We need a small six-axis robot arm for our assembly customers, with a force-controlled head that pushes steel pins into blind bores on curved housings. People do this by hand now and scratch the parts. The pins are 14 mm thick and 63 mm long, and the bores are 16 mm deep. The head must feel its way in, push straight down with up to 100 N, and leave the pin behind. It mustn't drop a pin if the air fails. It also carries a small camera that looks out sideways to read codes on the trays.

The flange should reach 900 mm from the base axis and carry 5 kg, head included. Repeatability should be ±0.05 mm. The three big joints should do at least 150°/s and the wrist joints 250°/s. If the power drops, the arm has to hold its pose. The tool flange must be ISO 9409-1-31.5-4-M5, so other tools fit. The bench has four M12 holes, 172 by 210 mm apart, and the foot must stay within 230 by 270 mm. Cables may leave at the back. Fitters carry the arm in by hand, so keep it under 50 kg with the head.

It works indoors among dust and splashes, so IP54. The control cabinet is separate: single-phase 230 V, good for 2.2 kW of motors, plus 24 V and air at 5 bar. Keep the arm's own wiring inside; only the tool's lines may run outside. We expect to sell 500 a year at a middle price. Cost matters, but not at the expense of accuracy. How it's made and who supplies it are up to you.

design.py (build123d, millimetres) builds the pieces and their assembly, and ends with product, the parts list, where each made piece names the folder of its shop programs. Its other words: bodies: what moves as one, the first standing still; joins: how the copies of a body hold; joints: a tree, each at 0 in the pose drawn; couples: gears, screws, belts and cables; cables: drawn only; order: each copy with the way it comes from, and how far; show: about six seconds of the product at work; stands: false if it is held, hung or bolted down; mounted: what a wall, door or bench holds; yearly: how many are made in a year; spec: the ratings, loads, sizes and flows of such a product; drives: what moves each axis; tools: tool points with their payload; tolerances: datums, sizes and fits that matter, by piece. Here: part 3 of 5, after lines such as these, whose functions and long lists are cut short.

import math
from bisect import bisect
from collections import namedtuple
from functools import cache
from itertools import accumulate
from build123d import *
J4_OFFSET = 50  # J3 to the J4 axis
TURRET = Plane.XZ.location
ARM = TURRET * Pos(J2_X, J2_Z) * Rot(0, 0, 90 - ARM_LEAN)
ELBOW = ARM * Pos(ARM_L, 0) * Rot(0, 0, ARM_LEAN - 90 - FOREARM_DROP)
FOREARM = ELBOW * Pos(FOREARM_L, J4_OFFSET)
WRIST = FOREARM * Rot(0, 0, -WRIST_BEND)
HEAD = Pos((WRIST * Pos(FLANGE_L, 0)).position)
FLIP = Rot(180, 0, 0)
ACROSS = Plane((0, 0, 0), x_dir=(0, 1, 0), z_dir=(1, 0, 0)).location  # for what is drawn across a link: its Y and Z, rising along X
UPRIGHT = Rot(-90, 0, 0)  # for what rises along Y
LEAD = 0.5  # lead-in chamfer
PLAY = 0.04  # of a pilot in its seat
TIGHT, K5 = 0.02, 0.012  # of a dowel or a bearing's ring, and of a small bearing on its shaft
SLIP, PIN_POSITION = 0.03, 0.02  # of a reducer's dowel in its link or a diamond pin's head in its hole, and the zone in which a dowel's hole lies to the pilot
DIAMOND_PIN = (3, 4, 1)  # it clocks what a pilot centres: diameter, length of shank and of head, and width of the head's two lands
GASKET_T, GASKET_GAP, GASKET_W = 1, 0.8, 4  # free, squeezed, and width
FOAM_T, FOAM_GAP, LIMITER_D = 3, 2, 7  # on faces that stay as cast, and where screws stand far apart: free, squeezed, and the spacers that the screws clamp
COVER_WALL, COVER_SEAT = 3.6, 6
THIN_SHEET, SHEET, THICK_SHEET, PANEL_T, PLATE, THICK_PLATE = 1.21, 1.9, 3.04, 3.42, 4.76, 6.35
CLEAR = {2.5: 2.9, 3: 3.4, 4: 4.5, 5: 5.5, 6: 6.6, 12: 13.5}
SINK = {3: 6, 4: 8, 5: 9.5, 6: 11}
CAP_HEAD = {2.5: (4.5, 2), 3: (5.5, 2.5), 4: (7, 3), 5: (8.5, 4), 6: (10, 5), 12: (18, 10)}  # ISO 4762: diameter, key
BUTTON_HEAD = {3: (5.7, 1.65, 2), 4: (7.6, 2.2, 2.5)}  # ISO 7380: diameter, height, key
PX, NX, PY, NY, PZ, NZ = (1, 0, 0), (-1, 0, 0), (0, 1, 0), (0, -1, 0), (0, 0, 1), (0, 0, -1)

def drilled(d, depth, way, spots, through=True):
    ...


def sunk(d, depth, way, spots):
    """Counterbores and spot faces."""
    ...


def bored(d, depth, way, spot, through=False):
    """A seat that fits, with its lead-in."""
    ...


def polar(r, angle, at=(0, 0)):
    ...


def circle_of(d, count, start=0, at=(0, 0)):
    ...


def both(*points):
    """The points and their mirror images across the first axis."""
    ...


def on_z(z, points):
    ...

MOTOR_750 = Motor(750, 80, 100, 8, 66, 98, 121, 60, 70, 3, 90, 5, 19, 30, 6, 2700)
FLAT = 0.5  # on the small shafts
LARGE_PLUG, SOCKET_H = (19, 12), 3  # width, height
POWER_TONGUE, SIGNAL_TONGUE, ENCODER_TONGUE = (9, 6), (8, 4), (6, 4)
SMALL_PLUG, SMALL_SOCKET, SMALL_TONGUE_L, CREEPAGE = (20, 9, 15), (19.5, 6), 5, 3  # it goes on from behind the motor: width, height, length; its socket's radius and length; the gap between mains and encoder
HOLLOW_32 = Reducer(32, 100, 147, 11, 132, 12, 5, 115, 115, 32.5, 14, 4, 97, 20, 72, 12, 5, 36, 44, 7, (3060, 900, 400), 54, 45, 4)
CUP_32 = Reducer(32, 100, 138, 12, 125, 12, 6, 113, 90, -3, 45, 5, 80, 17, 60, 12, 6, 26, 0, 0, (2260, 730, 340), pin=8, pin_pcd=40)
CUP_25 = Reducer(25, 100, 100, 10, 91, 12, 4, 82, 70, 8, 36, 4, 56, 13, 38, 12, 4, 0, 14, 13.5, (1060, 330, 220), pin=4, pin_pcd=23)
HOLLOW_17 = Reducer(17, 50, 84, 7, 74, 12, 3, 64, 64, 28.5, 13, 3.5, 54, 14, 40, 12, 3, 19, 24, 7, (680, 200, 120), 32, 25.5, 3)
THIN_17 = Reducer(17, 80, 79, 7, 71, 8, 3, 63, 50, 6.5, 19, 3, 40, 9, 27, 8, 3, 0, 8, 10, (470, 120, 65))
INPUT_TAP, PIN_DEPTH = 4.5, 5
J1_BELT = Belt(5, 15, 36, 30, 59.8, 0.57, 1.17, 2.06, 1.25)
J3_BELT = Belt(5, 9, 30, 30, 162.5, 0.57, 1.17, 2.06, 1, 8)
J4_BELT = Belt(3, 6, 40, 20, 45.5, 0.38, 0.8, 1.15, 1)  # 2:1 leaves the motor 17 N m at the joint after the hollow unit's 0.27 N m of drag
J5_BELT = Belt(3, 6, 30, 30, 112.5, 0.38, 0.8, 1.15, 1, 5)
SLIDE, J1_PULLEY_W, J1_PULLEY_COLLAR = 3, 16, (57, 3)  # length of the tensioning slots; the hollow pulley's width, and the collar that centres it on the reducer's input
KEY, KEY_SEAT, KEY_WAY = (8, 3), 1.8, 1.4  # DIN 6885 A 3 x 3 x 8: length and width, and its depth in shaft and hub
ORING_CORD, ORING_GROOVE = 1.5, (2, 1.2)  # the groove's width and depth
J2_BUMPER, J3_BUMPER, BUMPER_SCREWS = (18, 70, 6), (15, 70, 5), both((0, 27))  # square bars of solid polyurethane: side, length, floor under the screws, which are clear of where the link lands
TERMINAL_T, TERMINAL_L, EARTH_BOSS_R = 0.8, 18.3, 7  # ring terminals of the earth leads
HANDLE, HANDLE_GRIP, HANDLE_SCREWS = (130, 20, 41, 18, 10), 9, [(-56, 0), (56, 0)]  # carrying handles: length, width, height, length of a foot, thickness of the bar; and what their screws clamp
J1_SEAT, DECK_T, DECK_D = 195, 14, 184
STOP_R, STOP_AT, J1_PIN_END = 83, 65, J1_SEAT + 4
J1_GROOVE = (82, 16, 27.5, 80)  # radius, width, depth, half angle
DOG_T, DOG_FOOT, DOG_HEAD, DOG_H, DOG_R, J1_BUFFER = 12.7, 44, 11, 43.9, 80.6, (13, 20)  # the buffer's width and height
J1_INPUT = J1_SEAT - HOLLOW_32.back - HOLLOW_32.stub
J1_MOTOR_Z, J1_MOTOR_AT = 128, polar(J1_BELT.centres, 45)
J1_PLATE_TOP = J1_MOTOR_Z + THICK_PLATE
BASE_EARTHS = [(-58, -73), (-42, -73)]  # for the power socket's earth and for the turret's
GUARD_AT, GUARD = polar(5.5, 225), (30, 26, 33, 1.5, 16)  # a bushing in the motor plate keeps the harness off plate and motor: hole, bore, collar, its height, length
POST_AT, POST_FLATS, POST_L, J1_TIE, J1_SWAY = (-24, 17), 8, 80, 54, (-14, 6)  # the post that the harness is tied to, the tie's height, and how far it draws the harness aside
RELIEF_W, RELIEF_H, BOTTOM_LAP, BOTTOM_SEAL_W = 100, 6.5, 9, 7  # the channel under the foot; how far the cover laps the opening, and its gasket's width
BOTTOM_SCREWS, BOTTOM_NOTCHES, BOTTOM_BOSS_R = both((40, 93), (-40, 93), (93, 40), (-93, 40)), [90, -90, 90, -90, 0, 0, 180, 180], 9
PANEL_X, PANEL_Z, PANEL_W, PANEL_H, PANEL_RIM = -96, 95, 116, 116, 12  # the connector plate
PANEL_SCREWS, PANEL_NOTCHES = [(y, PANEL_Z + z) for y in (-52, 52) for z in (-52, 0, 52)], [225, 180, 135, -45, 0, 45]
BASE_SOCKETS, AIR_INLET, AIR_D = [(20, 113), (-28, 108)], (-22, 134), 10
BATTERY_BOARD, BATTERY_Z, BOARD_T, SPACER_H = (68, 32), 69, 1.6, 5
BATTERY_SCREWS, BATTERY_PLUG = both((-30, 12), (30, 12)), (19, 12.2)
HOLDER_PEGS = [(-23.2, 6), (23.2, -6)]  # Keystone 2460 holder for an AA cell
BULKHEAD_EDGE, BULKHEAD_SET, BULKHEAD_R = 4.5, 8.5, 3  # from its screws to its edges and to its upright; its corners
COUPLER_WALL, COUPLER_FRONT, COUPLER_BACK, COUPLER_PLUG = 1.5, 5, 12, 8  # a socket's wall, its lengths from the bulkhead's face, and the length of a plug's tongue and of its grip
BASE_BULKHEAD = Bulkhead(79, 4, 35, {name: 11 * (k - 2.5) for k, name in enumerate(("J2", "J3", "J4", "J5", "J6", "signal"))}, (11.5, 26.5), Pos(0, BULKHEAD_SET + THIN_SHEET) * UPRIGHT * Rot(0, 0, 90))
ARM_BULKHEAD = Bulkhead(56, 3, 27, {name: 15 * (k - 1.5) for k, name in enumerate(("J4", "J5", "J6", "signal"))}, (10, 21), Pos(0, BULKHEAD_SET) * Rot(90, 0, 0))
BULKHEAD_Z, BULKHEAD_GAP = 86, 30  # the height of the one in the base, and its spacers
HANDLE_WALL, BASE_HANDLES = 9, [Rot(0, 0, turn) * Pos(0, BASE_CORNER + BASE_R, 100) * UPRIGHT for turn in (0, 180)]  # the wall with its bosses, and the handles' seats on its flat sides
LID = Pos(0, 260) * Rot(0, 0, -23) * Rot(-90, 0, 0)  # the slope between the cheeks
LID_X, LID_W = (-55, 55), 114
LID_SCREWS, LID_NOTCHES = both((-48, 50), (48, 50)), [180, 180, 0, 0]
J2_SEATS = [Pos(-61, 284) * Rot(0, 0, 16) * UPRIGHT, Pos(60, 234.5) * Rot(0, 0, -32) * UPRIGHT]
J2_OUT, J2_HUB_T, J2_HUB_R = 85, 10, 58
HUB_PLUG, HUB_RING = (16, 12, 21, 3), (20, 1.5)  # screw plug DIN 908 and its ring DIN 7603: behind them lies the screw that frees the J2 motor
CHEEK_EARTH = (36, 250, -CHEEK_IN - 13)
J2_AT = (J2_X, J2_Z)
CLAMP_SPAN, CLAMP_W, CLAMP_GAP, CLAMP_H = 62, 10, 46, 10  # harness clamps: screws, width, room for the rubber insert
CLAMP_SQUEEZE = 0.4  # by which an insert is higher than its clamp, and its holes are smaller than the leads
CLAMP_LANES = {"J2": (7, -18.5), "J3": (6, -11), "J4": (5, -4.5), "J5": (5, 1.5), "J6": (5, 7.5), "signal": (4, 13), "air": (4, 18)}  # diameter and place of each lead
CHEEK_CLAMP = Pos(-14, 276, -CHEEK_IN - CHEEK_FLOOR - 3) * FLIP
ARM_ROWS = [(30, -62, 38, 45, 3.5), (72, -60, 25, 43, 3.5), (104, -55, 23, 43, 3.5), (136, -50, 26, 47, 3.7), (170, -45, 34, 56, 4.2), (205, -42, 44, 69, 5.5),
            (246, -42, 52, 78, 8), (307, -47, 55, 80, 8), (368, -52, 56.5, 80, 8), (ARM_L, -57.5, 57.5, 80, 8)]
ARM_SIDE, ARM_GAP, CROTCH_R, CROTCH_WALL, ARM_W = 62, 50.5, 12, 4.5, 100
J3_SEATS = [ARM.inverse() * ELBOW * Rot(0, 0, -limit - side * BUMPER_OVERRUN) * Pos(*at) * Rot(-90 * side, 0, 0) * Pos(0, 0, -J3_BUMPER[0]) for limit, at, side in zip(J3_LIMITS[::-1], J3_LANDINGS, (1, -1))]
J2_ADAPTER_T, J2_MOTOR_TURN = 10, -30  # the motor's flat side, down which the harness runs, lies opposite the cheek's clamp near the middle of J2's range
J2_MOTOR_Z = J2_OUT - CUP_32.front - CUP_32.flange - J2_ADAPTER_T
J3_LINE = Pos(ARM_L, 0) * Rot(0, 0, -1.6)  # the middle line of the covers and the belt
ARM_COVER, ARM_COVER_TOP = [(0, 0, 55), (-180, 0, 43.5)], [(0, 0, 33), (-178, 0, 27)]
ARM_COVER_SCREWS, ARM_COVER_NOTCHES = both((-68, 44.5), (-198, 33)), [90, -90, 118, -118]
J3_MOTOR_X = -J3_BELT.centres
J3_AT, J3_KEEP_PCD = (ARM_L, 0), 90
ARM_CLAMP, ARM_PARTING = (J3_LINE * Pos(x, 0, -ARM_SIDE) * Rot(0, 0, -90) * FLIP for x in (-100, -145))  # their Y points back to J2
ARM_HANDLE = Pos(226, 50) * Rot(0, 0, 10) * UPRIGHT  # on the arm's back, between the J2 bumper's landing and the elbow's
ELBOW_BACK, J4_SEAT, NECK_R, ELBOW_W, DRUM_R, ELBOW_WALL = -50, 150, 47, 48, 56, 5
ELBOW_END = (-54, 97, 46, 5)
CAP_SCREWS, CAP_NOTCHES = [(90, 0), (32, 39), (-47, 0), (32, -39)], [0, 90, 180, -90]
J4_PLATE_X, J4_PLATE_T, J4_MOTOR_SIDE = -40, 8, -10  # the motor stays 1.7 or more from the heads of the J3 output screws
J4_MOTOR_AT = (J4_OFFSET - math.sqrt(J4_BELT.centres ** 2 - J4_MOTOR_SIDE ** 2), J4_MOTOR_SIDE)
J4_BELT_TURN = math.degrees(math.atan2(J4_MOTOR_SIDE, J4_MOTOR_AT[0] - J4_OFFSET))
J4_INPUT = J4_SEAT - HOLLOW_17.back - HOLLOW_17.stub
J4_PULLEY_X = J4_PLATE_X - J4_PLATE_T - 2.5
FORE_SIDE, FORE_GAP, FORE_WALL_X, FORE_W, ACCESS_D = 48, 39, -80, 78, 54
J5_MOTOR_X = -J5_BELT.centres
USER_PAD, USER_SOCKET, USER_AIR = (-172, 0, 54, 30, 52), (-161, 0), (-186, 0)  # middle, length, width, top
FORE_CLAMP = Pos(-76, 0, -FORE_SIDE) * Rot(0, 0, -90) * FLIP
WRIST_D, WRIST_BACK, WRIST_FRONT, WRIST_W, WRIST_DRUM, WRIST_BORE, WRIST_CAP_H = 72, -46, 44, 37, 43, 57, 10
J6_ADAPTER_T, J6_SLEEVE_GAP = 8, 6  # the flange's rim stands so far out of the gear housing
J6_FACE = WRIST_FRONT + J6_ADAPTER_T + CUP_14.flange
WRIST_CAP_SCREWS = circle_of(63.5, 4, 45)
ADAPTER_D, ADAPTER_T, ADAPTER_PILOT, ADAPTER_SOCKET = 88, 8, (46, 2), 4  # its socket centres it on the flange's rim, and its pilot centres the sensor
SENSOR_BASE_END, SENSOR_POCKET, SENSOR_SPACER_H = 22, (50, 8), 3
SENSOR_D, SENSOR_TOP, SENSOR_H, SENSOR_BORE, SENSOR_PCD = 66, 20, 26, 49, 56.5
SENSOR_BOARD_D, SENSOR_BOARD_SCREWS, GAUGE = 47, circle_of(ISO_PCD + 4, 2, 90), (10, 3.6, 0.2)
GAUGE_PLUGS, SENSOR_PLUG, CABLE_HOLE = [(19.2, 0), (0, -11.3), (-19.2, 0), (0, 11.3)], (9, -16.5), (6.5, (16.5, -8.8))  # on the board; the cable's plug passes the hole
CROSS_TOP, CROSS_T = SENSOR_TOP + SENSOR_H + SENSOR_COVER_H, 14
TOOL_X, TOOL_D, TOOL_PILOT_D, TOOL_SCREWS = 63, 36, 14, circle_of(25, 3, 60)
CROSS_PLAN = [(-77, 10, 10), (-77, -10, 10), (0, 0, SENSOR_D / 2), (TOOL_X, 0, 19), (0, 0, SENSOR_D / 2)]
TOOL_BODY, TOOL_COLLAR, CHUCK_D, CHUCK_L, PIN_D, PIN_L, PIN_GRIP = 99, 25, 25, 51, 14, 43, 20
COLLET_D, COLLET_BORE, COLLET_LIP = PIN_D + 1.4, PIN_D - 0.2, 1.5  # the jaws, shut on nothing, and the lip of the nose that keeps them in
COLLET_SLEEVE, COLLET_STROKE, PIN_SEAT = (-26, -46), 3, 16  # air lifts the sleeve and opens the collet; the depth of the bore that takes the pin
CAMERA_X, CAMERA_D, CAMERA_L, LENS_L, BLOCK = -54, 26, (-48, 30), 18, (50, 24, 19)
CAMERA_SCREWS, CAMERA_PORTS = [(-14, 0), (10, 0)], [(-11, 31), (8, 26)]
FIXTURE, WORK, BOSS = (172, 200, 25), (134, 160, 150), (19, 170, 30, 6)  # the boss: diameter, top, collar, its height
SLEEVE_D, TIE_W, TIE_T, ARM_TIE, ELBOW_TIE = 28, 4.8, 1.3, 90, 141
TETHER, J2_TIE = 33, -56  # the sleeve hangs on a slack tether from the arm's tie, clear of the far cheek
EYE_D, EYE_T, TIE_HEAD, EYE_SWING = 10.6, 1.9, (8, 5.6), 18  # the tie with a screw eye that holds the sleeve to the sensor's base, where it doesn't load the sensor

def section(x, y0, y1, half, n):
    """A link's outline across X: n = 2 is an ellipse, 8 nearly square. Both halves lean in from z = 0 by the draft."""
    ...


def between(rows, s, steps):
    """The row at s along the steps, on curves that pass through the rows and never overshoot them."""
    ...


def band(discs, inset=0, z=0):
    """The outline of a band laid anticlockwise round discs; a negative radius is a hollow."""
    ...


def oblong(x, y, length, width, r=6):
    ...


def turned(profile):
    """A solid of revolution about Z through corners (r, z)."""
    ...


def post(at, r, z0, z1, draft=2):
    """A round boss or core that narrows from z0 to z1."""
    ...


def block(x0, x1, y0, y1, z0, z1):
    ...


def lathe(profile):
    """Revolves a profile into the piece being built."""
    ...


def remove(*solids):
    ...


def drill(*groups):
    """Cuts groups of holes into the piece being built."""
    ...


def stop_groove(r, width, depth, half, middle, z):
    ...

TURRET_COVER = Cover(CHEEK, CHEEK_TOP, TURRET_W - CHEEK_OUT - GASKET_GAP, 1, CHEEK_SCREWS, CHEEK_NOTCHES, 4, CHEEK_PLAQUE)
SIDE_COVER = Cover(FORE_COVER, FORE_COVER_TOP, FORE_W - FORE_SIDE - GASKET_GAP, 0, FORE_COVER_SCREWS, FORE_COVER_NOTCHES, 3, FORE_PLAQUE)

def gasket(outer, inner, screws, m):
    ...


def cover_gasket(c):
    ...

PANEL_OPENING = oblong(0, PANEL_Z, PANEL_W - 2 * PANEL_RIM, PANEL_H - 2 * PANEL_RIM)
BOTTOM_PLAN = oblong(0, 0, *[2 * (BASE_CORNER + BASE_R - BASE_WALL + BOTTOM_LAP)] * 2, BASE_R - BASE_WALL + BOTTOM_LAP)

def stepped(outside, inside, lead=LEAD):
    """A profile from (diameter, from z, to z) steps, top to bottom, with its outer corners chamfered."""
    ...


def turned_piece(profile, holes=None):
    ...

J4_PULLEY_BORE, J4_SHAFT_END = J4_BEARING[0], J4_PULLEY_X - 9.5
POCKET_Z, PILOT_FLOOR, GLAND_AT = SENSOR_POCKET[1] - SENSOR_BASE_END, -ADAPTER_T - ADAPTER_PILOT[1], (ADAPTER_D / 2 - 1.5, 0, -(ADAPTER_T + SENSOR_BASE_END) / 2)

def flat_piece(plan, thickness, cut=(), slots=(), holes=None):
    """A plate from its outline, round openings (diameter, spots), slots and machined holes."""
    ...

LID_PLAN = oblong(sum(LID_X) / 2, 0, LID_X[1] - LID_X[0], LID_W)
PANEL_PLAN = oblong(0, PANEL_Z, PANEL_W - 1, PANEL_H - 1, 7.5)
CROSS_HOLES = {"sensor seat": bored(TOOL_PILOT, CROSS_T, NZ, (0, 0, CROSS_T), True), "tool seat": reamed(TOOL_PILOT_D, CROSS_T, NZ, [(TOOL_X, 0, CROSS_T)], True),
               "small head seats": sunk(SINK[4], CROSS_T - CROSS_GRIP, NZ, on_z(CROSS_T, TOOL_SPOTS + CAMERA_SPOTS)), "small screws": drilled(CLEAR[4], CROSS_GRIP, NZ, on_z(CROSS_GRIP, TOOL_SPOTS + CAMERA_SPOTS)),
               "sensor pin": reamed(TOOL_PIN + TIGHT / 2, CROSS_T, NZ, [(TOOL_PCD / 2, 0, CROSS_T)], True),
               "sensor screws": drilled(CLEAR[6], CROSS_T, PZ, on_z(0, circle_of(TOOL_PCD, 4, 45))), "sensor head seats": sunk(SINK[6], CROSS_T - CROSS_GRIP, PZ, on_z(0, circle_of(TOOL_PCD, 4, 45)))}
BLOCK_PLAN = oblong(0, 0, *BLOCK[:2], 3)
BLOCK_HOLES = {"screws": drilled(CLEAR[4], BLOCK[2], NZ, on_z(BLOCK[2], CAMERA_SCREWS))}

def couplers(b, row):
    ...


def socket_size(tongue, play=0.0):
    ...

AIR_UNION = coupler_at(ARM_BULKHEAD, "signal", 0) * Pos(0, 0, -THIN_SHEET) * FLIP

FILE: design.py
def bulkhead(b, *unions):
    t, back = THIN_SHEET, BULKHEAD_SET + THIN_SHEET
    with BuildPart() as angle:
        with BuildSketch(Plane.YZ) as side:
            Polygon((-BULKHEAD_EDGE, 0), (back, 0), (back, b.height), (BULKHEAD_SET, b.height), (BULKHEAD_SET, t), (-BULKHEAD_EDGE, t), align=None)
            for radius, corner in ((t, (BULKHEAD_SET, t, 0)), (2 * t, (back, 0, 0))):
                fillet(side.vertices().sort_by_distance(corner)[0], radius)
        extrude(amount=b.span / 2 + BULKHEAD_EDGE, both=True)
        fillet([*angle.edges().filter_by(Axis.Y).group_by(Axis.Z)[-1], *angle.edges().filter_by(Axis.Z).group_by(Axis.Y)[0]], BULKHEAD_R)
        for row, tongue in enumerate((POWER_TONGUE, SIGNAL_TONGUE)):
            with BuildSketch(*couplers(b, row)):
                Rectangle(*socket_size(tongue, 0.2))
        for union in unions:
            with BuildSketch(union):
                Circle(AIR_D / 2 + 0.1)
        extrude(amount=t, both=True, mode=Mode.SUBTRACT)
        drill(drilled(CLEAR[b.screw], t, PZ, on_z(0, circle_of(b.span, 2))))
    return angle.part


def make_base_bulkhead():
    return bulkhead(BASE_BULKHEAD)


def make_arm_bulkhead():
    return bulkhead(ARM_BULKHEAD, AIR_UNION)


def make_cross_plate():
    with BuildPart() as plate:
        extrude(Face(band(CROSS_PLAN)), CROSS_T, dir=PZ)
        drill(*CROSS_HOLES.values())
    return plate.part


def make_camera_block():
    return flat_piece(BLOCK_PLAN, BLOCK[2], holes=BLOCK_HOLES)


def make_turret_gasket():
    return cover_gasket(TURRET_COVER)


def make_forearm_gasket():
    return cover_gasket(SIDE_COVER)


def make_elbow_gasket():
    y0, y1, half, n = ELBOW_END
    return gasket(*(ACROSS.inverse() * section(0, y0 + inset, y1 - inset, half - inset, n) for inset in (0.8, 0.8 + GASKET_W)), CAP_SCREWS, 4)


def make_wrist_gasket():
    return gasket(Wire.make_circle(WRIST_D / 2), Wire.make_circle(WRIST_BORE / 2), WRIST_CAP_SCREWS, 3)


def foam_gasket(plan, opening, screws, ways):
    """A frame that passes inside its screws, with a notch for each one's spacer."""
    r = LIMITER_D / 2 + 0.2
    with BuildPart() as seal:
        with BuildSketch():
            add(Face(band(plan)))
            add(Face(band(opening)), mode=Mode.SUBTRACT)
            with Locations(*screws):
                Circle(r + GASKET_W + 1)
            add(Face(band(plan)), mode=Mode.INTERSECT)
            add([Face(band([(*p, r), (*polar(15, way, p), r)])) for p, way in zip(screws, ways)], mode=Mode.SUBTRACT)
        extrude(amount=FOAM_T, dir=PZ)
    return seal.part


def make_bottom_gasket():
    return foam_gasket(BOTTOM_PLAN, [(x, y, r - BOTTOM_SEAL_W) for x, y, r in BOTTOM_PLAN], BOTTOM_SCREWS, BOTTOM_NOTCHES)


def make_arm_gasket():
    """The cover's four screws clamp it on spacers, and it is stiff enough to squeeze the foam by a third out to its J3 end."""
    return foam_gasket(ARM_COVER, [(x, y, r - GASKET_W) for x, y, r in ARM_COVER], ARM_COVER_SCREWS, ARM_COVER_NOTCHES)


def make_panel_gasket():
    return foam_gasket(PANEL_PLAN, PANEL_OPENING, PANEL_SCREWS, PANEL_NOTCHES)


def make_lid_gasket():
    return foam_gasket(LID_PLAN, oblong(sum(LID_X) / 2, 0, LID_X[1] - LID_X[0] - 20, LID_W - 20, 12), LID_SCREWS, LID_NOTCHES)

def make_battery_board():
    return flat_piece(oblong(0, 0, *BATTERY_BOARD, 2), BOARD_T, [(3.2, BATTERY_SCREWS), (2.6, HOLDER_PEGS)])


def make_sensor_board():
    with BuildPart() as board:
        with BuildSketch():
            Circle(SENSOR_BOARD_D / 2)
            with Locations(*SENSOR_BOARD_SCREWS):
                Circle(2.7 / 2, mode=Mode.SUBTRACT)
            with Locations(CABLE_HOLE[1]):
                Circle(CABLE_HOLE[0] / 2, mode=Mode.SUBTRACT)
        extrude(amount=BOARD_T)
    return board.part


# ================================================================ bought pieces
def ring(outside, inside, z0, z1, lead=0.3):
    return turned_piece(stepped([(outside, z1, z0)], [(inside, z1, z0)], lead))


@cache
def make_screw(standard, m, length):
    with BuildPart() as screw:
        tip = [(0, -length), (0.39 * m, -length), (m / 2, 0.12 * m - length), (m / 2, 0)]
        if standard == "ISO4762":
            (d, key), high = CAP_HEAD[m], m
            lathe([*tip, (d / 2, 0), (d / 2, 0.9 * m), (0.45 * d, m), (0, m)])
        elif standard == "ISO7380":
            d, high, key = BUTTON_HEAD[m]
            lathe([*tip, (d / 2, 0), (d / 2, 0.15 * high), (0.44 * d, 0.45 * high), (0.22 * d, high), (0, high)])
        else:
            high, key = 0, m / 2
            lathe([*tip, (0, 0)])
        with BuildSketch(Plane.XY.offset(high)):
            RegularPolygon(key / 2, 6, major_radius=False)
        extrude(amount=-0.55 * (high or m), mode=Mode.SUBTRACT)
    return screw.part


def make_dowel(d, length):
    return ring(d, 0, 0, length, 0.1 * d)


def make_diamond_pin():
    """The shank lies under z = 0. The head bears toward +Y and -Y, and is relieved along X, which is set toward the pilot."""
    d, length, land = DIAMOND_PIN
    with BuildPart() as pin:
        with BuildSketch():
            Polygon((0.35 * d, 0), (land / 2, d / 2), (-land / 2, d / 2), (-0.35 * d, 0), (-land / 2, -d / 2), (land / 2, -d / 2), align=None)
        extrude(amount=length)
        add(make_dowel(d - SLIP, 2 * length).moved(Pos(0, 0, -length)), mode=Mode.INTERSECT)
        lathe([(0, 0), (d / 2, 0), (d / 2, 0.1 * d - length), (0.4 * d, -length), (0, -length)])
    return pin.part


def make_key():
    with BuildPart() as feather:
        with BuildSketch():
            SlotOverall(*KEY)
        extrude(amount=KEY[1])
    return feather.part


def shaft_section(m, play=0.0):
    """A motor's shaft where it drives, with its key or flat toward +x."""
    with BuildSketch() as shaft:
        Circle(m.shaft / 2 + play)
        if m.key:
            Rectangle(m.shaft / 2 + 0.42 * m.key + play, m.key + 2 * play, align=(Align.MIN, Align.CENTER))
        else:
            with Locations((m.shaft - FLAT + play, 0)):
                Rectangle(m.shaft, m.shaft, mode=Mode.SUBTRACT)
    return shaft.sketch


def stator_holes(m):
    return drilled(CLEAR[m.screw] if m.key else m.screw, m.flange, NZ, on_z(0, circle_of(m.pcd, 4, 45)))


@cache
def make_motor_stator(m):
    air = 0.26 * m.frame
    with BuildPart() as stator:
        with BuildSketch():
            Rectangle(m.frame, m.frame)
            Circle(m.corners / 2, mode=Mode.INTERSECT)
        extrude(amount=-m.stator)
        with BuildSketch(Plane.XY.offset(-m.flange)):  # flutes for the screws
            with PolarLocations(m.pcd / 2 + 10, 4, 45):
                SlotCenterToCenter(20, CAP_HEAD[m.screw][0] + 1.5)
        extrude(amount=-m.stator, mode=Mode.SUBTRACT)
        Cylinder(m.pilot / 2, 2 * m.spigot)
        remove(post((0, 0), m.shaft / 2 + 0.3, 5, -m.stator, 0), post((0, 0), air + 0.5, -m.flange - 3, 6 - m.stator, 0))
        drill(stator_holes(m))
    return stator.part


def rotor_hole(m):
    """The tapped hole in the shaft's end."""
    return drilled(*{750: (6, 16), 400: (5, 12), 100: (3, 7)}[m.watts], NZ, [(0, 0, m.reach)], False)


@cache
def make_motor_rotor(m):
    """Shaft, magnet drum, brake disc and code disc."""
    r, drives = m.shaft / 2, m.reach * 0.5
    discs = [(0.26 * m.frame, -m.flange - 4, 7 - m.stator), (0.36 * m.frame, -m.stator - 3, -m.stator - 6), (0.3 * m.encoder, -m.brake - 4, -m.brake - 6)]
    with BuildPart() as rotor:
        lathe([(0, drives), (r, drives), *(p for big, z0, z1 in discs for p in ((r, z0), (big, z0), (big, z1), (r, z1)))][:-1] + [(0, discs[-1][2])])
        extrude(Pos(0, 0, drives) * shaft_section(m), m.reach - drives, dir=PZ)
        drill(rotor_hole(m))
    return rotor.part


@cache
def make_motor_brake(m):
    big, bore, face = m.frame / 2 - 1, m.shaft / 2 + 0.3, -m.stator
    return turned_piece([(0.36 * m.frame + 0.5, face), (big, face), (big, -m.brake), (bore, -m.brake), (bore, face - 6.4), (0.36 * m.frame + 0.5, face - 6.4)])


def plug_place(m):
    """A motor's socket, with Z toward the plug: on the side of the larger motors, and looking back on the small ones."""
    if m.key:
        return Pos(m.encoder / 2, 0, -(m.brake + m.length) / 2) * Rot(0, 90, 0)
    return Pos(SMALL_SOCKET[0], 0, -m.brake - SMALL_SOCKET[1]) * Rot(0, 0, 90) * FLIP


def small_tongues(tight=0.0):
    """Power and encoder contacts side by side."""
    half = (POWER_TONGUE[0] + CREEPAGE + ENCODER_TONGUE[0]) / 2
    return [block(x + tight, x + wide - tight, tight - high / 2, high / 2 - tight, 0, SMALL_TONGUE_L) for x, (wide, high) in ((half - POWER_TONGUE[0], POWER_TONGUE), (-half, ENCODER_TONGUE))]


@cache
def make_motor_encoder(m):
    r = m.encoder / 2
    with BuildPart() as encoder:
        lathe([(r - 3, -m.brake), (r, -m.brake), (r, 1.5 - m.length), (r - 1.5, -m.length), (0, -m.length), (0, -m.brake - 7), (r - 3, -m.brake - 7)])
        if m.key:
            wide = LARGE_PLUG[0]
            with Locations(plug_place(m)):
                Box(wide, wide, 2.5, align=(Align.CENTER, Align.CENTER, Align.MAX))
                Box(wide - 4, wide - 4, SOCKET_H, align=(Align.CENTER, Align.CENTER, Align.MIN))
        else:
            wide, high, length = SMALL_PLUG
            remove(plug_place(m) * block(-r, r, -high / 2 - 0.1, high, 0, length))
            add([plug_place(m) * part for part in (block(-wide / 2, wide / 2, -high / 2 - 2, high / 2 - 1, -SMALL_SOCKET[1], 0), *small_tongues())])
    return encoder.part


@cache
def make_motor_plug(wide, high):
    with BuildPart() as plug:
        Box(wide, wide, high, align=(Align.CENTER, Align.CENTER, Align.MIN))
        chamfer(plug.edges().group_by(Axis.Z)[-1], 1)
        Box(wide - 4 - PLAY, wide - 4 - PLAY, 2 * SOCKET_H, mode=Mode.SUBTRACT)
    return plug.part


def make_small_motor_plug():
    with BuildPart() as plug:
        Box(*SMALL_PLUG, align=(Align.CENTER, Align.CENTER, Align.MIN))
        chamfer(plug.edges().filter_by(Axis.Z), 1)
        remove(*small_tongues(PLAY / 2))
    return plug.part


def reducer_sizes(u):
    """Radius of the teeth, where they begin and end, the inner face of the output, and the rollers' middle and size."""
    mesh = 0.5 - u.flange if u.shaft and not u.bore else 6 * bool(u.shaft) - u.flange - u.back
    return u.size * 1.27, mesh, mesh + 0.2 * u.size + 2.5, u.front - u.out_t, u.front - (u.out_t + u.proud) / 2, 0.3 * (u.out_t - u.proud)


def ball_rows(u, play=0.0):
    """The two bearings of an input shaft, each as the corners of its race from top to bottom."""
    inner, r = u.front - u.out_t, u.shaft / 2 + 0.5 + play
    return [[(r, z + 1.5), (r + 1.5, z), (r, z - 1.5)] for z in (inner + 2, -u.flange - u.back / 2)]


@cache
def make_reducer_housing(u):
    """Circular spline and the outer ring of the crossed roller bearing."""
    r, mesh, mesh_end, inner, rollers, size = reducer_sizes(u)
    race, end, (wide, deep) = u.out / 2 + 0.3, -u.flange - u.back, ORING_GROOVE
    if u.shaft:
        bore, row = (u.shaft / 2 + 0.3, []) if u.bore else (u.shaft / 2 + 0.8, ball_rows(u, 0.3)[1])
        back = [(r + 0.1, mesh - 0.5), (bore, mesh - 0.5), *row, (bore, end), (u.back_d / 2 - LEAD, end), (u.back_d / 2, end + LEAD), (u.back_d / 2, -u.flange)]
    else:
        back = [(r + 0.1, end), (u.back_d / 2, end), (u.back_d / 2, deep - u.flange), (u.back_d / 2 + wide, deep - u.flange), (u.back_d / 2 + wide, -u.flange)]
    with BuildPart() as housing:
        lathe([*back, (u.od / 2, -u.flange), (u.od / 2, 0), (u.body / 2, 0), (u.body / 2, u.front - u.proud - LEAD), (u.body / 2 - LEAD, u.front - u.proud), (race, u.front - u.proud),
               (race, rollers + size), (race + size, rollers), (race, rollers - size), (race, inner - 0.4), (r + 1.5, inner - 0.4), (r + 1.5, mesh_end), (r + 0.1, mesh_end)])
        drill(drilled(CLEAR[u.screw], u.flange, NZ, on_z(0, circle_of(u.pcd, u.count))))
    return housing.part


def output_holes(u):
    return drilled(u.out_screw, (1.5 if u.end_d else 2) * u.out_screw, NZ, on_z(u.front, circle_of(u.out_pcd, u.out_count)), False)


def input_holes(u):
    return drilled(u.end_screw, INPUT_TAP, PZ, on_z(-u.flange - u.back - u.stub, circle_of(u.end_pcd, 6)), False)


@cache
def make_reducer_output(u):
    """Output flange with its rollers, and the flexspline's cup."""
    r, mesh, _, inner, rollers, size = reducer_sizes(u)
    out, wall, hub = u.out / 2, 0.5 + u.size / 64, min(u.out / 2, r) - 2
    bore = u.shaft / 2 + 0.3 if u.bore and u.shaft else u.bore / 2
    with BuildPart() as output:
        lathe([(bore, u.front), (out - LEAD, u.front), (out, u.front - LEAD), (out, rollers + size), (out + size, rollers), (out, rollers - size), (out, inner), (hub, inner), (hub, inner - 1),
               (r - 0.1, inner - 1), (r - 0.1, mesh + 0.2), (r - 0.1 - wall, mesh + 0.2), (r - 0.1 - wall, inner - 1 - wall), (bore, inner - 1 - wall)])
        drill(output_holes(u))
        if u.shaft and not u.bore:
            row = ball_rows(u, 0.3)[0]
            remove(turned([(0, inner + 4.5), (row[0][0], inner + 4.5), *row, (row[0][0], inner - 3), (0, inner - 3)]))
        if u.pin:
            drill(drilled(u.pin, PIN_DEPTH, NZ, on_z(u.front, circle_of(u.pin_pcd, 2, 90)), False))
    return output.part


@cache
def make_wave_generator(u, m):
    """The cam in its thin bearing: on its own shaft, or bored for the shaft of motor m."""
    r, mesh, mesh_end, inner, _, _ = reducer_sizes(u)
    cam, end = r - 0.9 - u.size / 64, -u.flange - u.back - u.stub
    with BuildPart() as generator:
        lathe([(0, mesh + 0.3), (cam, mesh + 0.3), (cam, mesh_end - 0.5), (0, mesh_end - 0.5)])
        if not u.shaft:
            tip = m.reach - u.flange - (J2_ADAPTER_T if m.key else J6_ADAPTER_T)
            add(post((0, 0), 0.85 * m.shaft, mesh + 0.3, tip + 3, 0))
            extrude(Pos(0, 0, tip) * shaft_section(m, 0.01), 40, dir=NZ, mode=Mode.SUBTRACT)
            Hole(CLEAR[6 if m.key else 3] / 2)
        elif u.bore:
            add([post((0, 0), u.shaft / 2, end, u.front - 0.5, 0), post((0, 0), u.end_d / 2, end, end + u.stub - 0.4, 0)])
            drill(input_holes(u))
            Hole(u.bore / 2)
        else:
            front, back = ball_rows(u)
            lathe([(0, inner + 4), (front[0][0], inner + 4), *front, *back, (back[0][0], end + u.stub), (0, end + u.stub)])
            extrude(Pos(0, 0, end) * shaft_section(m), u.stub, dir=PZ)
    return generator.part


def pitch_radius(b, teeth):
    return teeth * b.pitch / math.tau


def pulley_width(b):
    return b.width + 1 + 2 * b.rim + 0.5 * (b.width > 10)


def pulley_hole(b, m=None, bore=0, sink=0):
    """The tapped hole for the set screw: in the hub of a motor's pulley that has one, or else between the teeth."""
    in_hub = bool(m and b.hub)
    mouth = m.shaft if in_hub else pitch_radius(b, b.motor_teeth if m else b.teeth) - b.land - sink
    return drilled(3, mouth - bore / 2, NX, [(mouth, 0, -b.hub / 2 if in_hub else pulley_width(b) / 2)], False)


def toothed(b, teeth, wide):
    """Extrudes a pulley's teeth into the piece being built, and gives the radius of their tips."""
    tip = pitch_radius(b, teeth) - b.land - 0.05
    with BuildSketch() as outline:
        Circle(tip)
        with PolarLocations(tip, teeth):
            SlotOverall(2 * b.tooth + 0.3, 0.68 * b.pitch, mode=Mode.SUBTRACT)
    extrude(outline.sketch, wide, dir=PZ)
    return tip


def make_motor_pulley(b, m):
    wide = pulley_width(b)
    with BuildPart() as pulley:
        tip = toothed(b, b.motor_teeth, wide)
        if b is not J1_BELT:
            add([post((0, 0), tip + 2, z, z + b.rim, 0) for z in (0, wide - b.rim)])
        if b.hub:
            add(post((0, 0), m.shaft, -b.hub, 0, 0))
        extrude(Pos(0, 0, -b.hub) * shaft_section(m, 0.01), wide + b.hub, dir=PZ, mode=Mode.SUBTRACT)
        drill(pulley_hole(b, m))
    return pulley.part


def make_input_pulley(b, bore):
    """Without flanges; the bore is a sketch."""
    with BuildPart() as pulley:
        toothed(b, b.teeth, pulley_width(b))
        extrude(bore, pulley_width(b), dir=PZ, mode=Mode.SUBTRACT)
        drill(pulley_hole(b))
    return pulley.part


def make_j4_hollow_pulley():
    with BuildSketch() as bore:
        Circle(J4_PULLEY_BORE / 2)
        Rectangle(KEY[1] + TIGHT, J4_PULLEY_BORE / 2 + KEY_WAY, align=(Align.CENTER, Align.MIN))
    return make_input_pulley(J4_BELT, bore.sketch)


def make_j1_hollow_pulley():
    (collar, high), rim, screws = J1_PULLEY_COLLAR, J1_BELT.rim, circle_of(HOLLOW_32.end_pcd, 6)
    with BuildPart() as pulley:
        tip = toothed(J1_BELT, J1_BELT.teeth, J1_PULLEY_W)
        add([post((0, 0), tip + 2, z, z + rim, 0) for z in (-rim, J1_PULLEY_W)])
        add(post((0, 0), collar / 2, J1_PULLEY_W, J1_PULLEY_W + high, 0))
        Hole(HOLLOW_32.bore / 2)
        drill(bored(HOLLOW_32.end_d + PLAY, high, NZ, (0, 0, J1_PULLEY_W + high)), drilled(CLEAR[4], J1_PULLEY_W, PZ, on_z(0, screws)), sunk(SINK[4], rim, PZ, on_z(-rim, screws)))
    return pulley.part


def shaft_top(m):
    return m.shaft / 2 + (0.42 * m.key if m.key else -FLAT)


def belt_runs(b):
    """Pitch radii of the driven and the motor's pulley, how far the straight runs lean, and their length."""
    big, small = pitch_radius(b, b.teeth), pitch_radius(b, b.motor_teeth)
    lean = math.asin((big - small) / b.centres)
    return big, small, math.degrees(lean), b.centres * math.cos(lean)


def make_belt(b):
    (big, small, lean, span), motor_at = belt_runs(b), (b.centres, 0)
    wrap = small * math.radians(180 - 2 * lean)

    def along(s, h):
        if s < span:
            return polar(s, -lean, polar(big + h, 90 - lean))
        if s < span + wrap:
            return polar(small + h, 90 - lean - math.degrees((s - span) / small), motor_at)
        if s < 2 * span + wrap:
            return polar(s - span - wrap, 180 + lean, polar(small + h, lean - 90, motor_at))
        return polar(big + h, lean - 90 - math.degrees((s - 2 * span - wrap) / big))

    tooth = [(-0.3, 0), (-0.25, 0.6), (-0.1, 1), (0.1, 1), (0.25, 0.6), (0.3, 0)]
    inside = [along((k + 0.5 + u) * b.pitch, -b.land - depth * b.tooth) for k in range(belt_teeth(b)) for u, depth in tooth]
    with BuildPart() as belt:
        extrude(Face(band([(0, 0, big + b.back), (*motor_at, small + b.back)]), [Wire.make_polygon(inside)]), b.width / 2, dir=PZ, both=True)
    return belt.part


def belt_teeth(b):
    _, _, lean, span = belt_runs(b)
    return round(2 * span / b.pitch + b.teeth * (0.5 + lean / 180) + b.motor_teeth * (0.5 - lean / 180))


@cache
def make_bearing_ring(size, outer):
    """The outer ring carries the row of balls."""
    bore, outside, wide = size
    middle, ball = (bore + outside) / 4, (outside - bore) / 8
    with BuildPart() as race:
        lathe(stepped([(outside if outer else 2 * middle - 1.2 * ball, wide, 0)], [(2 * middle + 1.2 * ball if outer else bore, wide, 0)], 0.3))
        with Locations((0, 0, wide / 2)):
            Torus(middle, ball + 0.05 * (not outer), mode=Mode.ADD if outer else Mode.SUBTRACT)
    return race.part


def make_shaft_seal(size):
    r, big, wide = size[0] / 2, size[1] / 2, size[2]
    return turned_piece([(r + 1, 0), (big, 0), (big, wide), (big - 1, wide), (big - 1, 1.2), (r + 2, 1.2), (r + 1.6, wide - 1), (r, wide - 1), (r, wide - 1.6)])


def make_o_ring(bore):
    with BuildPart() as seal:
        Torus((bore + ORING_CORD) / 2, ORING_CORD / 2)
    return seal.part


def make_bumper(side, length, floor):
    with BuildPart() as bumper:
        with BuildSketch():
            RectangleRounded(side, length, 2)
        extrude(amount=side)
        drill(drilled(CLEAR[4], floor, PZ, on_z(0, BUMPER_SCREWS)), sunk(SINK[4], side - floor, NZ, on_z(side, BUMPER_SCREWS)))
    return bumper.part


def make_handle():
    """It stands on z = 0, and its screws go in from the front."""
    length, wide, high, foot, bar = HANDLE
    with BuildPart() as handle:
        add(block(-length / 2, length / 2, -wide / 2, wide / 2, 0, high))
        chamfer(handle.edges().filter_by(Axis.Y).group_by(Axis.Z)[-1], bar)
        remove(block(foot - length / 2, length / 2 - foot, -wide, wide, -1, high - bar))
        drill(drilled(CLEAR[5], HANDLE_GRIP, PZ, on_z(0, HANDLE_SCREWS)), sunk(SINK[5], high - HANDLE_GRIP, NZ, on_z(high, HANDLE_SCREWS)))
    return handle.part


def make_j1_buffer():
    """A bar that is bent into the slot's open middle and pushed along under the lips; it reaches from the dog's foot to the slot's end."""
    (r, slot, _, half), (wide, high) = J1_GROOVE, J1_BUFFER
    with BuildPart() as buffer:
        add(stop_groove(r, wide, high, half + math.degrees((slot - wide) / 2 / r), 0, -high / 2))
        split(bisect_by=Plane.ZX.offset(DOG_FOOT / 2))
    return buffer.part


def make_stop_pad(g):
    """It fills the round end of its groove, which lies toward +Y."""
    with BuildPart() as pad:
        with BuildSketch():
            Circle(g.width / 2)
            Rectangle(g.width - 0.2, g.width / 2, align=(Align.CENTER, Align.MAX))
            split(bisect_by=Plane.ZX.offset(g.width / 2 - g.pad))
        extrude(amount=g.depth / 2, both=True)
    return pad.part


def make_guard():
    hole, bore, collar, high, length = GUARD
    r, inner, barb = hole / 2, bore / 2, -THICK_PLATE
    return turned_piece([(inner + 1.2, high), (collar / 2, high), (collar / 2, 0), (r, 0), (r, barb), (r + 0.4, barb), (r - 0.2, barb - 3), (r - 0.2, -length),
                         (inner + 1.2, -length), (inner + 0.3, 0.8 - length), (inner, 2 - length), (inner, high - 2), (inner + 0.3, high - 0.8)])


def make_clamp_insert():
    with BuildPart() as insert:
        with BuildSketch(Plane.XZ):
            with Locations((0, CLAMP_H / 2)):
                RectangleRounded(CLAMP_GAP, CLAMP_H + CLAMP_SQUEEZE, THIN_SHEET + CLAMP_SQUEEZE / 2)
            for d, lane in CLAMP_LANES.values():
                with Locations((lane, CLAMP_H / 2)):
                    Circle((d - CLAMP_SQUEEZE) / 2, mode=Mode.SUBTRACT)
        extrude(amount=CLAMP_W / 2 + 1, both=True)
    return insert.part


def make_coupler_socket(tongue):
    """It is pushed into its bulkhead from behind, until two barbs catch on the face."""
    wide, high = socket_size(tongue)
    edge, flange, barb = wide / 2, wide / 2 + 1, wide / 2 + 0.5
    half = [(edge, -COUPLER_BACK), (edge, -THIN_SHEET - 1.5), (flange, -THIN_SHEET - 1.5), (flange, -THIN_SHEET), (edge, -THIN_SHEET), (edge, 0), (barb, 0), (edge, 3), (edge, COUPLER_FRONT)]
    with BuildPart() as socket:
        with BuildSketch(Plane.XZ):
            Polygon(*half, *[(-x, z) for x, z in half[::-1]], align=None)
        extrude(amount=high / 2, both=True)
        with Locations((0, 0, COUPLER_FRONT)):
            Box(*tongue, 2 * COUPLER_PLUG, mode=Mode.SUBTRACT)
    return socket.part


def make_coupler_plug(tongue):
    with BuildPart() as plug:
        with BuildSketch(Plane.XY.offset(COUPLER_FRONT)):
            RectangleRounded(*(side + 1 for side in tongue), 1)
        extrude(amount=COUPLER_PLUG)
        with BuildSketch(Plane.XY.offset(COUPLER_FRONT)):
            Rectangle(*(side + TIGHT for side in tongue))
        extrude(amount=-COUPLER_PLUG)
    return plug.part


def make_hub_plug():
    d, length, collar, high = HUB_PLUG
    with BuildPart() as plug:
        lathe(stepped([(collar, high, 0), (d, 0, -length)], [(0, high, -length)]))
        with BuildSketch(Plane.XY.offset(high)):
            RegularPolygon(d / 4, 6, major_radius=False)
        extrude(amount=-7.5, mode=Mode.SUBTRACT)
    return plug.part


def make_harness_post():
    with BuildPart() as standoff:
        with BuildSketch():
            RegularPolygon(POST_FLATS / 2, 6, major_radius=False)
        extrude(amount=-POST_L)
        lathe(stepped([(5, 8, 0)], [(0, 8, -1)]))
    return standoff.part


def make_ring_terminal():
    with BuildPart() as terminal:
        with BuildSketch():
            Circle(4.25)
            Rectangle(8, 3.4, align=(Align.MIN, Align.CENTER))
            Circle(2.15, mode=Mode.SUBTRACT)
        extrude(amount=TERMINAL_T)
        add(Pos(0, 0, 2) * ACROSS * post((0, 0), 2.45, 7.8, TERMINAL_L, 0))
    return terminal.part


def make_grommet(hole, wall, lip, web, ways):
    """It sits in a hole from z = 0 to the wall's thickness, and its web grips leads (x, y, diameter)."""
    r, (low, high) = hole / 2, web
    with BuildPart() as grommet:
        lathe([(0, high), (r - 1.5, high), (r - 1.5, wall + 1.5), (r + 2, wall + 1.5), (r + 2, wall), (r, wall), (r, 0), (r + lip, 0), (r - 0.5, -1.5), (r - 1.5, -1.5), (r - 1.5, low), (0, low)])
        remove(*(post((x, y), d / 2, low - 1, high + 1, 0) for x, y, d in ways))
    return grommet.part


def make_panel_socket(thread, mouth, front):
    """A round receptacle: its flange seats on z = 0."""
    return turned_piece(stepped([(mouth, front, 3), (thread + 5, 3, 0), (thread, 0, -13)], [(mouth - 4, front, 2), (0, 2, -13)]))


def make_socket_nut(thread):
    with BuildPart() as nut:
        with BuildSketch():
            RegularPolygon(thread / 2 + 2, 6, major_radius=False, rotation=30)
            Circle(thread / 2, mode=Mode.SUBTRACT)
        extrude(amount=4)
    return nut.part


PLUG_TURN, PLUG_KNEE, PLUG_TAIL = 40, 24, 46


def make_cable_plug(mouth, cable):
    r = cable / 2 + 5
    with BuildPart() as plug:
        lathe(stepped([(mouth + 7, PLUG_KNEE, 3)], [(0, PLUG_KNEE, 14), (mouth, 14, 3)]))
        with Locations((0, 0, PLUG_KNEE + 3)):
            Sphere(r + 0.4)
        add(Pos(0, 0, PLUG_KNEE + 3) * Rot(PLUG_TURN, 0, 0) * turned([(0, 0), (r, 0), (r, PLUG_TAIL - 16), (r - 3, PLUG_TAIL), (0, PLUG_TAIL)]))
    return plug.part


def make_fitting(thread, tail, flats, high, bore):
    """A hexagon body with a threaded tail: air fittings and glands."""
    with BuildPart() as fitting:
        with BuildSketch():
            RegularPolygon(flats / 2, 6, major_radius=False)
        extrude(amount=0.45 * high)
        lathe(stepped([(flats - 2, high, 0), (thread, 0, -tail)], [(0, high, -tail)]))
        Hole(bore / 2)
    return fitting.part


def make_hole_plug():
    r, wall = ACCESS_D / 2, 6
    return turned_piece([(0, 2.5), (r, 2.5), (r + 2.5, 1), (r + 2.5, 0), (r, 0), (r, -wall), (r + 0.6, -wall), (r - 1, -wall - 3), (r - 3, -wall - 3), (r - 3, 0), (0, 0)])


CELL_D, CELL_L = 14.3, 50


def make_cell_holder():
    with BuildPart() as holder:
        add(block(-CELL_L / 2 - 3, CELL_L / 2 + 3, -8.3, 8.3, 0, 11))
        remove(Pos(0, 0, 8.5) * ACROSS * post((0, 0), CELL_D / 2, -CELL_L / 2, CELL_L / 2, 0))
        add([post(p, 1.2, -BOARD_T - 1, 0, 0) for p in HOLDER_PEGS])
    return holder.part


def make_gauge():
    with BuildPart() as foil:
        Box(*GAUGE, align=(Align.CENTER, Align.CENTER, Align.MIN))
    return foil.part


CAMERA_FLAT, LENS_THREAD = CAMERA_D / 2 - 1, 16
CAMERA_HOLES = drilled(4, 9.5, NZ, on_z(CAMERA_FLAT, CAMERA_SCREWS), False)


def make_camera():
    with BuildPart() as camera:
        add(ACROSS * turned(stepped([(CAMERA_D, CAMERA_L[1], -25), (CAMERA_D - 5, -25, CAMERA_L[0]), (LENS_THREAD, CAMERA_L[0], CAMERA_L[0] - 5)], [(0, CAMERA_L[1], CAMERA_L[0] - 5)], 1)))
        split(bisect_by=Plane.XY.offset(CAMERA_FLAT), keep=Keep.BOTTOM)
        for x, length in CAMERA_PORTS:  # capped sockets
            add(Pos(x, 0, -CAMERA_FLAT) * FLIP * turned([(0, -3), (4.5, -3), (4.5, 8), (7, 9), (7, 22), (4, 24), (4, length), (0, length)]))
        drill(CAMERA_HOLES)
    return camera.part


SPINDLE_AIR = (0, TOOL_D / 2 + 6, -18)  # the port that opens the collet
SPINDLE_PORT, SPINDLE_HOLES = (4, -TOOL_D / 2 - 6, -18), drilled(4, 10, NZ, on_z(0, TOOL_SCREWS), False)
CASE_SEAT = sunk(6.5, 1.6, PY, [(SPINDLE_PORT[0], -TOOL_D / 2, -52)])
CASE_HOLE = drilled(3, 7.5, PY, [(SPINDLE_PORT[0], CASE_SEAT.depth - TOOL_D / 2, CASE_SEAT.spots[0][2])], False)


def make_spindle_body():
    with BuildPart() as body:
        lathe(stepped([(TOOL_PILOT_D - PLAY, 5, 0), (TOOL_D, 0, -TOOL_BODY)], [(0, 5, -30), (16.6, -30, -TOOL_BODY)]))
        add(Pos(*SPINDLE_PORT) * UPRIGHT * post((0, 0), 6, 0, 10, 0))
        add(Pos(*SPINDLE_AIR) * UPRIGHT * post((0, 0), 4.5, -10, 0, 0))
        drill(SPINDLE_HOLES, CASE_SEAT, CASE_HOLE)
    return body.part


def make_spindle_nose():
    return turned_piece([(5.3, 0), (TOOL_D / 2, 0), (TOOL_D / 2, 6 - TOOL_COLLAR), (CHUCK_D / 2 + 1, -TOOL_COLLAR), (5.3, -TOOL_COLLAR)])


def make_spindle_chuck():
    rotor = [(16, TOOL_COLLAR + TOOL_BODY - 31, TOOL_COLLAR + 0.5), (10, TOOL_COLLAR + 0.5, -0.5)]
    shoulder, nose = COLLET_SLEEVE[0] + COLLET_STROKE, COLLET_SLEEVE[1]
    chuck = [(CHUCK_D, -0.5, shoulder), (CHUCK_D - 6, shoulder, nose), (CHUCK_D - 2, nose, -CHUCK_L)]
    return turned_piece(stepped(rotor + chuck, [(0, rotor[0][1], PIN_GRIP - CHUCK_L), (COLLET_D, PIN_GRIP - CHUCK_L, COLLET_LIP - CHUCK_L), (PIN_D + 0.2, COLLET_LIP - CHUCK_L, -CHUCK_L)], 0.3))


def make_collet():
    with BuildPart() as collet:
        add(ring(COLLET_D, COLLET_BORE, 0, PIN_GRIP - COLLET_LIP, 0.2))
        with PolarLocations(COLLET_D / 2, 3):
            Box(3, 0.6, 0.8 * PIN_GRIP, align=(Align.CENTER, Align.CENTER, Align.MIN), mode=Mode.SUBTRACT)
    return collet.part


def make_collet_sleeve():
    top, nose = COLLET_SLEEVE
    return turned_piece(stepped([(CHUCK_D - 1, top, nose + 2), (CHUCK_D - 4, nose + 2, nose)], [(CHUCK_D - 6 + 2 * PLAY, top, nose)], 0.3))


def make_fixture_plate():
    length, width, high = FIXTURE
    return flat_piece(oblong(0, 0, length, width, 8), high, [(11, both((length / 2 - 10, width / 2 - 10), (10 - length / 2, width / 2 - 10)))])


def make_workpiece():
    length, width, top = WORK
    with BuildPart() as work:
        with BuildSketch(Plane.YZ):
            with Locations((0, top - width / 2)):
                Circle(width / 2)
                Rectangle(width, top - width / 2 - FIXTURE[2], align=(Align.CENTER, Align.MAX))
            split(bisect_by=Plane.XZ.offset(-FIXTURE[2]), keep=Keep.BOTTOM)
        extrude(amount=length / 2, both=True)
        offset(amount=-3, openings=work.faces().sort_by(Axis.Z)[0])
        drill(sunk(BOSS[2], 1.5, NZ, [(0, 0, top)]), drilled(BOSS[0], 8, NZ, [(0, 0, top)]))
    return work.part


def make_boss():
    d, top, collar, high = BOSS
    seat = WORK[2] - 1.5
    return turned_piece(stepped([(d, top, seat + high), (collar - 0.4, seat + high, seat), (d, seat, seat - 8)], [(PIN_D + 0.1, top, top - PIN_SEAT), (0, top - PIN_SEAT, seat - 8)]))


def make_arm_tie():
    """On the far side it stands off the arm, and the sleeve's own tie passes under it."""
    steps = [b[0] - a[0] for a, b in zip(ARM_ROWS, ARM_ROWS[1:])]
    _, y0, y1, half, n = between(ARM_ROWS, ARM_TIE - ARM_ROWS[0][0], steps)
    inner, outer = (Pos(0, 0, -TIE_T / 2) * section(0, y0 - gap, y1 + gap, half + gap + TIE_T / 2, n) for gap in (0.5, 0.5 + TIE_T))
    with BuildPart() as tie:
        extrude(Face(outer, [inner]), TIE_W / 2, dir=PX, both=True)
    return tie.part


def j2_lane(name):
    """Where a lead runs down beside the J2 motor."""
    d, lane = CLAMP_LANES[name]
    return (MOTOR_750.frame + d) / 2 + 0.5, -lane


J2_RETURN = (6, 44)  # where that motor's own lead comes back under the tie
SLEEVE_AT = (J4_OFFSET - 12, -NECK_R - SLEEVE_D / 2 - 1)
ELBOW_LOOP = [(J4_OFFSET, 0, NECK_R + 0.1), (*SLEEVE_AT, SLEEVE_D / 2 + 4)]
J1_LOOP = [(*POST_AT, POST_FLATS / 2 + 0.6), (*J1_SWAY, 9.8)]
J2_LOOP = [(0, 0, MOTOR_750.frame / 2 - 0.95), (*j2_lane("air"), 2.8), (*j2_lane("J2"), 3.6), (*J2_RETURN, 3.6)]
SLEEVE_R = SLEEVE_D / 2 + 0.5
SLEEVE_LOOP = [(0, 0, SLEEVE_R), (3 - TETHER, 16, 1), (-3 - TETHER, 16, 1)]
EYE_TO_SLEEVE = (0, -SLEEVE_R - TIE_HEAD[1] - EYE_D / 2, SLEEVE_R + (TIE_T + TIE_HEAD[0]) / 2)


def make_tie(loop):
    with BuildPart() as tie:
        extrude(Face(band(loop, -TIE_T), [band(loop)]), TIE_W / 2, dir=PZ, both=True)
    return tie.part


def make_eye_tie():
    with BuildPart() as tie:
        with BuildSketch():
            Circle(EYE_D / 2)
            Rectangle(0.7 * EYE_D, EYE_D / 2, align=(Align.CENTER, Align.MAX))
            Circle(EYE_D / 4, mode=Mode.SUBTRACT)
        extrude(amount=EYE_T)
        add(block(-EYE_D / 2, EYE_D / 2, -EYE_D / 2 - TIE_HEAD[1], -EYE_D / 2, 0, TIE_HEAD[0]))
        with BuildSketch(Plane.YZ):
            with Locations(EYE_TO_SLEEVE[1:]):
                Circle(SLEEVE_R + TIE_T)
                Circle(SLEEVE_R, mode=Mode.SUBTRACT)
            with Locations((-EYE_D / 2 - TIE_HEAD[1], (TIE_HEAD[0] - TIE_T) / 2)):
                Rectangle(SLEEVE_R, TIE_T, align=(Align.MAX, Align.MIN))
        extrude(amount=TIE_W / 2, both=True)
    return tie.part


# ================================================================ where the pieces lie
WORLD = Location()
J1_UNIT = Pos(0, 0, J1_SEAT + HOLLOW_32.flange) * Rot(0, 0, 15)
J1_MOTOR = Pos(*J1_MOTOR_AT, J1_MOTOR_Z) * Rot(0, 0, 180)
J2_FLAT = ARM * Rot(0, 0, J2_MOTOR_TURN)
J2_ADAPTER = J2_FLAT * Pos(0, 0, J2_MOTOR_Z)
J2_UNIT, J2_OUTPUT = ARM * Pos(0, 0, J2_OUT - CUP_32.front) * Rot(0, 0, 15), TURRET * Pos(*J2_AT, J2_OUT - CUP_32.front)
J2_MOTOR = J2_ADAPTER * Rot(0, 0, 180)
J3_SIDE = ARM * J3_LINE * Pos(0, 0, ARM_SIDE)
J3_UNIT, J3_OUTPUT = ARM * Pos(*J3_AT, ARM_SIDE) * FLIP * Rot(0, 0, 15), ELBOW * Pos(0, 0, ARM_SIDE) * FLIP
J3_MOTOR = J3_SIDE * Pos(J3_MOTOR_X, 0) * Rot(0, 0, 180)
J3_KEEPER = ARM * Pos(*J3_AT, -ARM_SIDE) * Rot(0, 0, 45) * FLIP
J4_AXIS = ELBOW * Pos(0, J4_OFFSET) * ACROSS
J4_UNIT = J4_AXIS * Pos(0, 0, J4_SEAT + HOLLOW_17.flange) * Rot(0, 0, 15)
J4_PLATE = ELBOW * ACROSS * Pos(0, 0, J4_PLATE_X - J4_PLATE_T)
J4_MOTOR = J4_PLATE * Pos(*J4_MOTOR_AT, J4_PLATE_T) * FLIP
J5_SIDE = FOREARM * Pos(0, 0, FORE_SIDE)
J5_UNIT, J5_OUTPUT = J5_SIDE * FLIP * Rot(0, 0, 22.5), WRIST * Pos(0, 0, FORE_SIDE) * FLIP
J5_MOTOR = J5_SIDE * Pos(J5_MOTOR_X, 0) * Rot(0, 0, 180)
J5_KEEPER = FOREARM * Pos(0, 0, -FORE_SIDE) * Rot(0, 0, 60) * FLIP
J6_ADAPTER = WRIST * ACROSS * Pos(0, 0, WRIST_FRONT)
J6_UNIT, J6_MOTOR = WRIST * ACROSS * Pos(0, 0, J6_FACE), J6_ADAPTER * Rot(0, 0, 180)
WRIST_CAP = WRIST * ACROSS * Pos(0, 0, WRIST_BACK - GASKET_GAP) * FLIP
PANEL = ACROSS * Pos(0, 0, PANEL_X - FOAM_GAP - PANEL_T)
BATTERY = PANEL * Pos(0, BATTERY_Z, PANEL_T + SPACER_H)
BASE_PARTING = PANEL * Pos(0, BULKHEAD_Z, PANEL_T + BULKHEAD_GAP) * Rot(0, 0, 180)

PARTINGS = {"base": (BASE_PARTING, BASE_BULKHEAD), "upper arm": (ARM * ARM_PARTING, ARM_BULKHEAD)}
POWER_COUPLERS, SIGNAL_COUPLERS = ([frame * p for frame, b in PARTINGS.values() for p in couplers(b, row)] for row in (0, 1))
OUTWARD = Rot(0, 180, 0)
BASE_PLUGS = [PANEL * Pos(*p) * OUTWARD * Rot(0, 0, -40) for p in BASE_SOCKETS]
ON_LID = TURRET * LID * Pos(0, 0, FOAM_GAP)
USER = FOREARM * Pos(0, USER_PAD[4]) * UPRIGHT
FLEXURE, SENSOR_COVER = HEAD * Pos(0, 0, -SENSOR_TOP), HEAD * Pos(0, 0, -SENSOR_TOP - SENSOR_H)
SENSOR_BOARD = HEAD * Pos(0, 0, POCKET_Z - SENSOR_SPACER_H) * FLIP
CROSS = HEAD * Pos(0, 0, -CROSS_TOP - CROSS_T)
CAMERA, SPINDLE = CROSS * Pos(CAMERA_X, 0, -BLOCK[2] - CAMERA_FLAT), CROSS * Pos(TOOL_X, 0)
CHUCK = SPINDLE * Pos(0, 0, -TOOL_BODY - TOOL_COLLAR)
BENCH = Pos(SPINDLE.position.X, 0, 0)
CLAMPS = [TURRET * CHEEK_CLAMP, ARM * ARM_CLAMP, FOREARM * FORE_CLAMP]
CLAMP_SCREW_L = 8
J1_STOP = Rot(0, 0, STOP_AT) * Pos(0, 0, J1_SEAT - J1_GROOVE[2])
BUMPER_SEATS, ARM_BUMPER_SEATS = [TURRET * seat for seat in J2_SEATS], [ARM * seat for seat in J3_SEATS]
HANDLES = [*BASE_HANDLES, ARM * ARM_HANDLE]
TERMINALS = [*(Pos(*p, J1_PLATE_TOP) * Rot(0, 0, 90) * FLIP for p in BASE_EARTHS), TURRET * Pos(*CHEEK_EARTH) * Rot(0, 0, 195) * FLIP]
EYE = HEAD * Pos(0, ADAPTER_D / 2, GLAND_AT[2]) * UPRIGHT * Rot(0, 0, 180 - EYE_SWING)
J3_LANES = {name: (*polar(11, angle), CLAMP_LANES[name][0]) for name, angle in (("J4", 10), ("J5", 41), ("J6", 72), ("signal", 100), ("air", 126))}  # leads in the trunnions
J5_LANE = (*polar(8, 30), 5)


def belt_drive(b, frame):
    """Places of a belt, of the pulley at the frame's origin and of the motor's, each turned into mesh."""
    (_, _, lean, span), step, motor_step = belt_runs(b), 360 / b.teeth, 360 / b.motor_teeth
    return (frame * Pos(0, 0, pulley_width(b) / 2), frame * Rot(0, 0, 180 + (90 - lean + step / 2) % step),
            frame * Pos(b.centres, 0) * Rot(0, 0, (90 - lean + (span / b.pitch - 0.5) * motor_step) % motor_step))


def turned_with(place, pulley):
    """The place of a shaft."""
    return Plane(place.position, Plane(pulley).x_dir, Plane(place).z_dir).location


J1_BAND, J1_DRIVEN, J1_DRIVER = belt_drive(J1_BELT, Pos(0, 0, J1_INPUT - (pulley_width(J1_BELT) + J1_PULLEY_W) / 2) * Rot(0, 0, 45))
J1_DRIVEN *= Pos(0, 0, (pulley_width(J1_BELT) - J1_PULLEY_W) / 2)
J3_BAND, J3_DRIVEN, J3_DRIVER = belt_drive(J3_BELT, J3_SIDE * Pos(0, 0, CUP_25.flange + CUP_25.back + CUP_25.stub - pulley_width(J3_BELT)) * Rot(0, 0, 180))
J4_BAND, J4_DRIVEN, J4_DRIVER = belt_drive(J4_BELT, J4_AXIS * Pos(0, 0, J4_PULLEY_X - pulley_width(J4_BELT)) * Rot(0, 0, J4_BELT_TURN))
J5_BAND, J5_DRIVEN, J5_DRIVER = belt_drive(J5_BELT, J5_SIDE * Pos(0, 0, THIN_17.flange + THIN_17.back + THIN_17.stub - pulley_width(J5_BELT)) * Rot(0, 0, 180))
J4_SHAFT = turned_with(J4_AXIS, J4_DRIVEN) * Rot(0, 0, 90)
J4_HUB = J4_SHAFT * Pos(0, 0, J4_INPUT)


def either_side(frame, z):
    return [frame * side * Pos(0, 0, z) for side in (WORLD, FLIP)]


def into(frame, holes, grip):
    """Places of screws that go into these holes through so much metal."""
    return [frame * Plane(Vector(spot) - Vector(holes.way) * grip, z_dir=-Vector(holes.way)).location for spot in holes.spots]


def facing_axis(frame, holes):
    """Places of diamond pins in these holes, each with its relief toward the frame's axis."""
    return [frame * Plane(spot, x_dir=(*spot[:2], 0), z_dir=-Vector(holes.way)).location for spot in holes.spots]


def down(frame, z, points):
    """Places of screws whose heads bear at z, pointing to -z."""
    return [frame * Pos(*p, z) for p in points]


def up(frame, z, points):
    return [frame * Pos(*p, z) * FLIP for p in points]


def set_screw(pulley, b, top, m=None):
    return [pulley * Pos(top + 4, 0, pulley_hole(b, m).spots[0][2]) * Rot(0, 90, 0)]


def stop_pads(frame, g, z):
    return [frame * Pos(0, 0, z + g.depth / 2) * side * Rot(0, 0, g.half) * Pos(g.r, 0) for side in (WORLD, FLIP)]


COVER_GRIP = COVER_SEAT + GASKET_GAP
CAP, BUTTON, GRUB = "ISO4762", "ISO7380", "ISO4026"
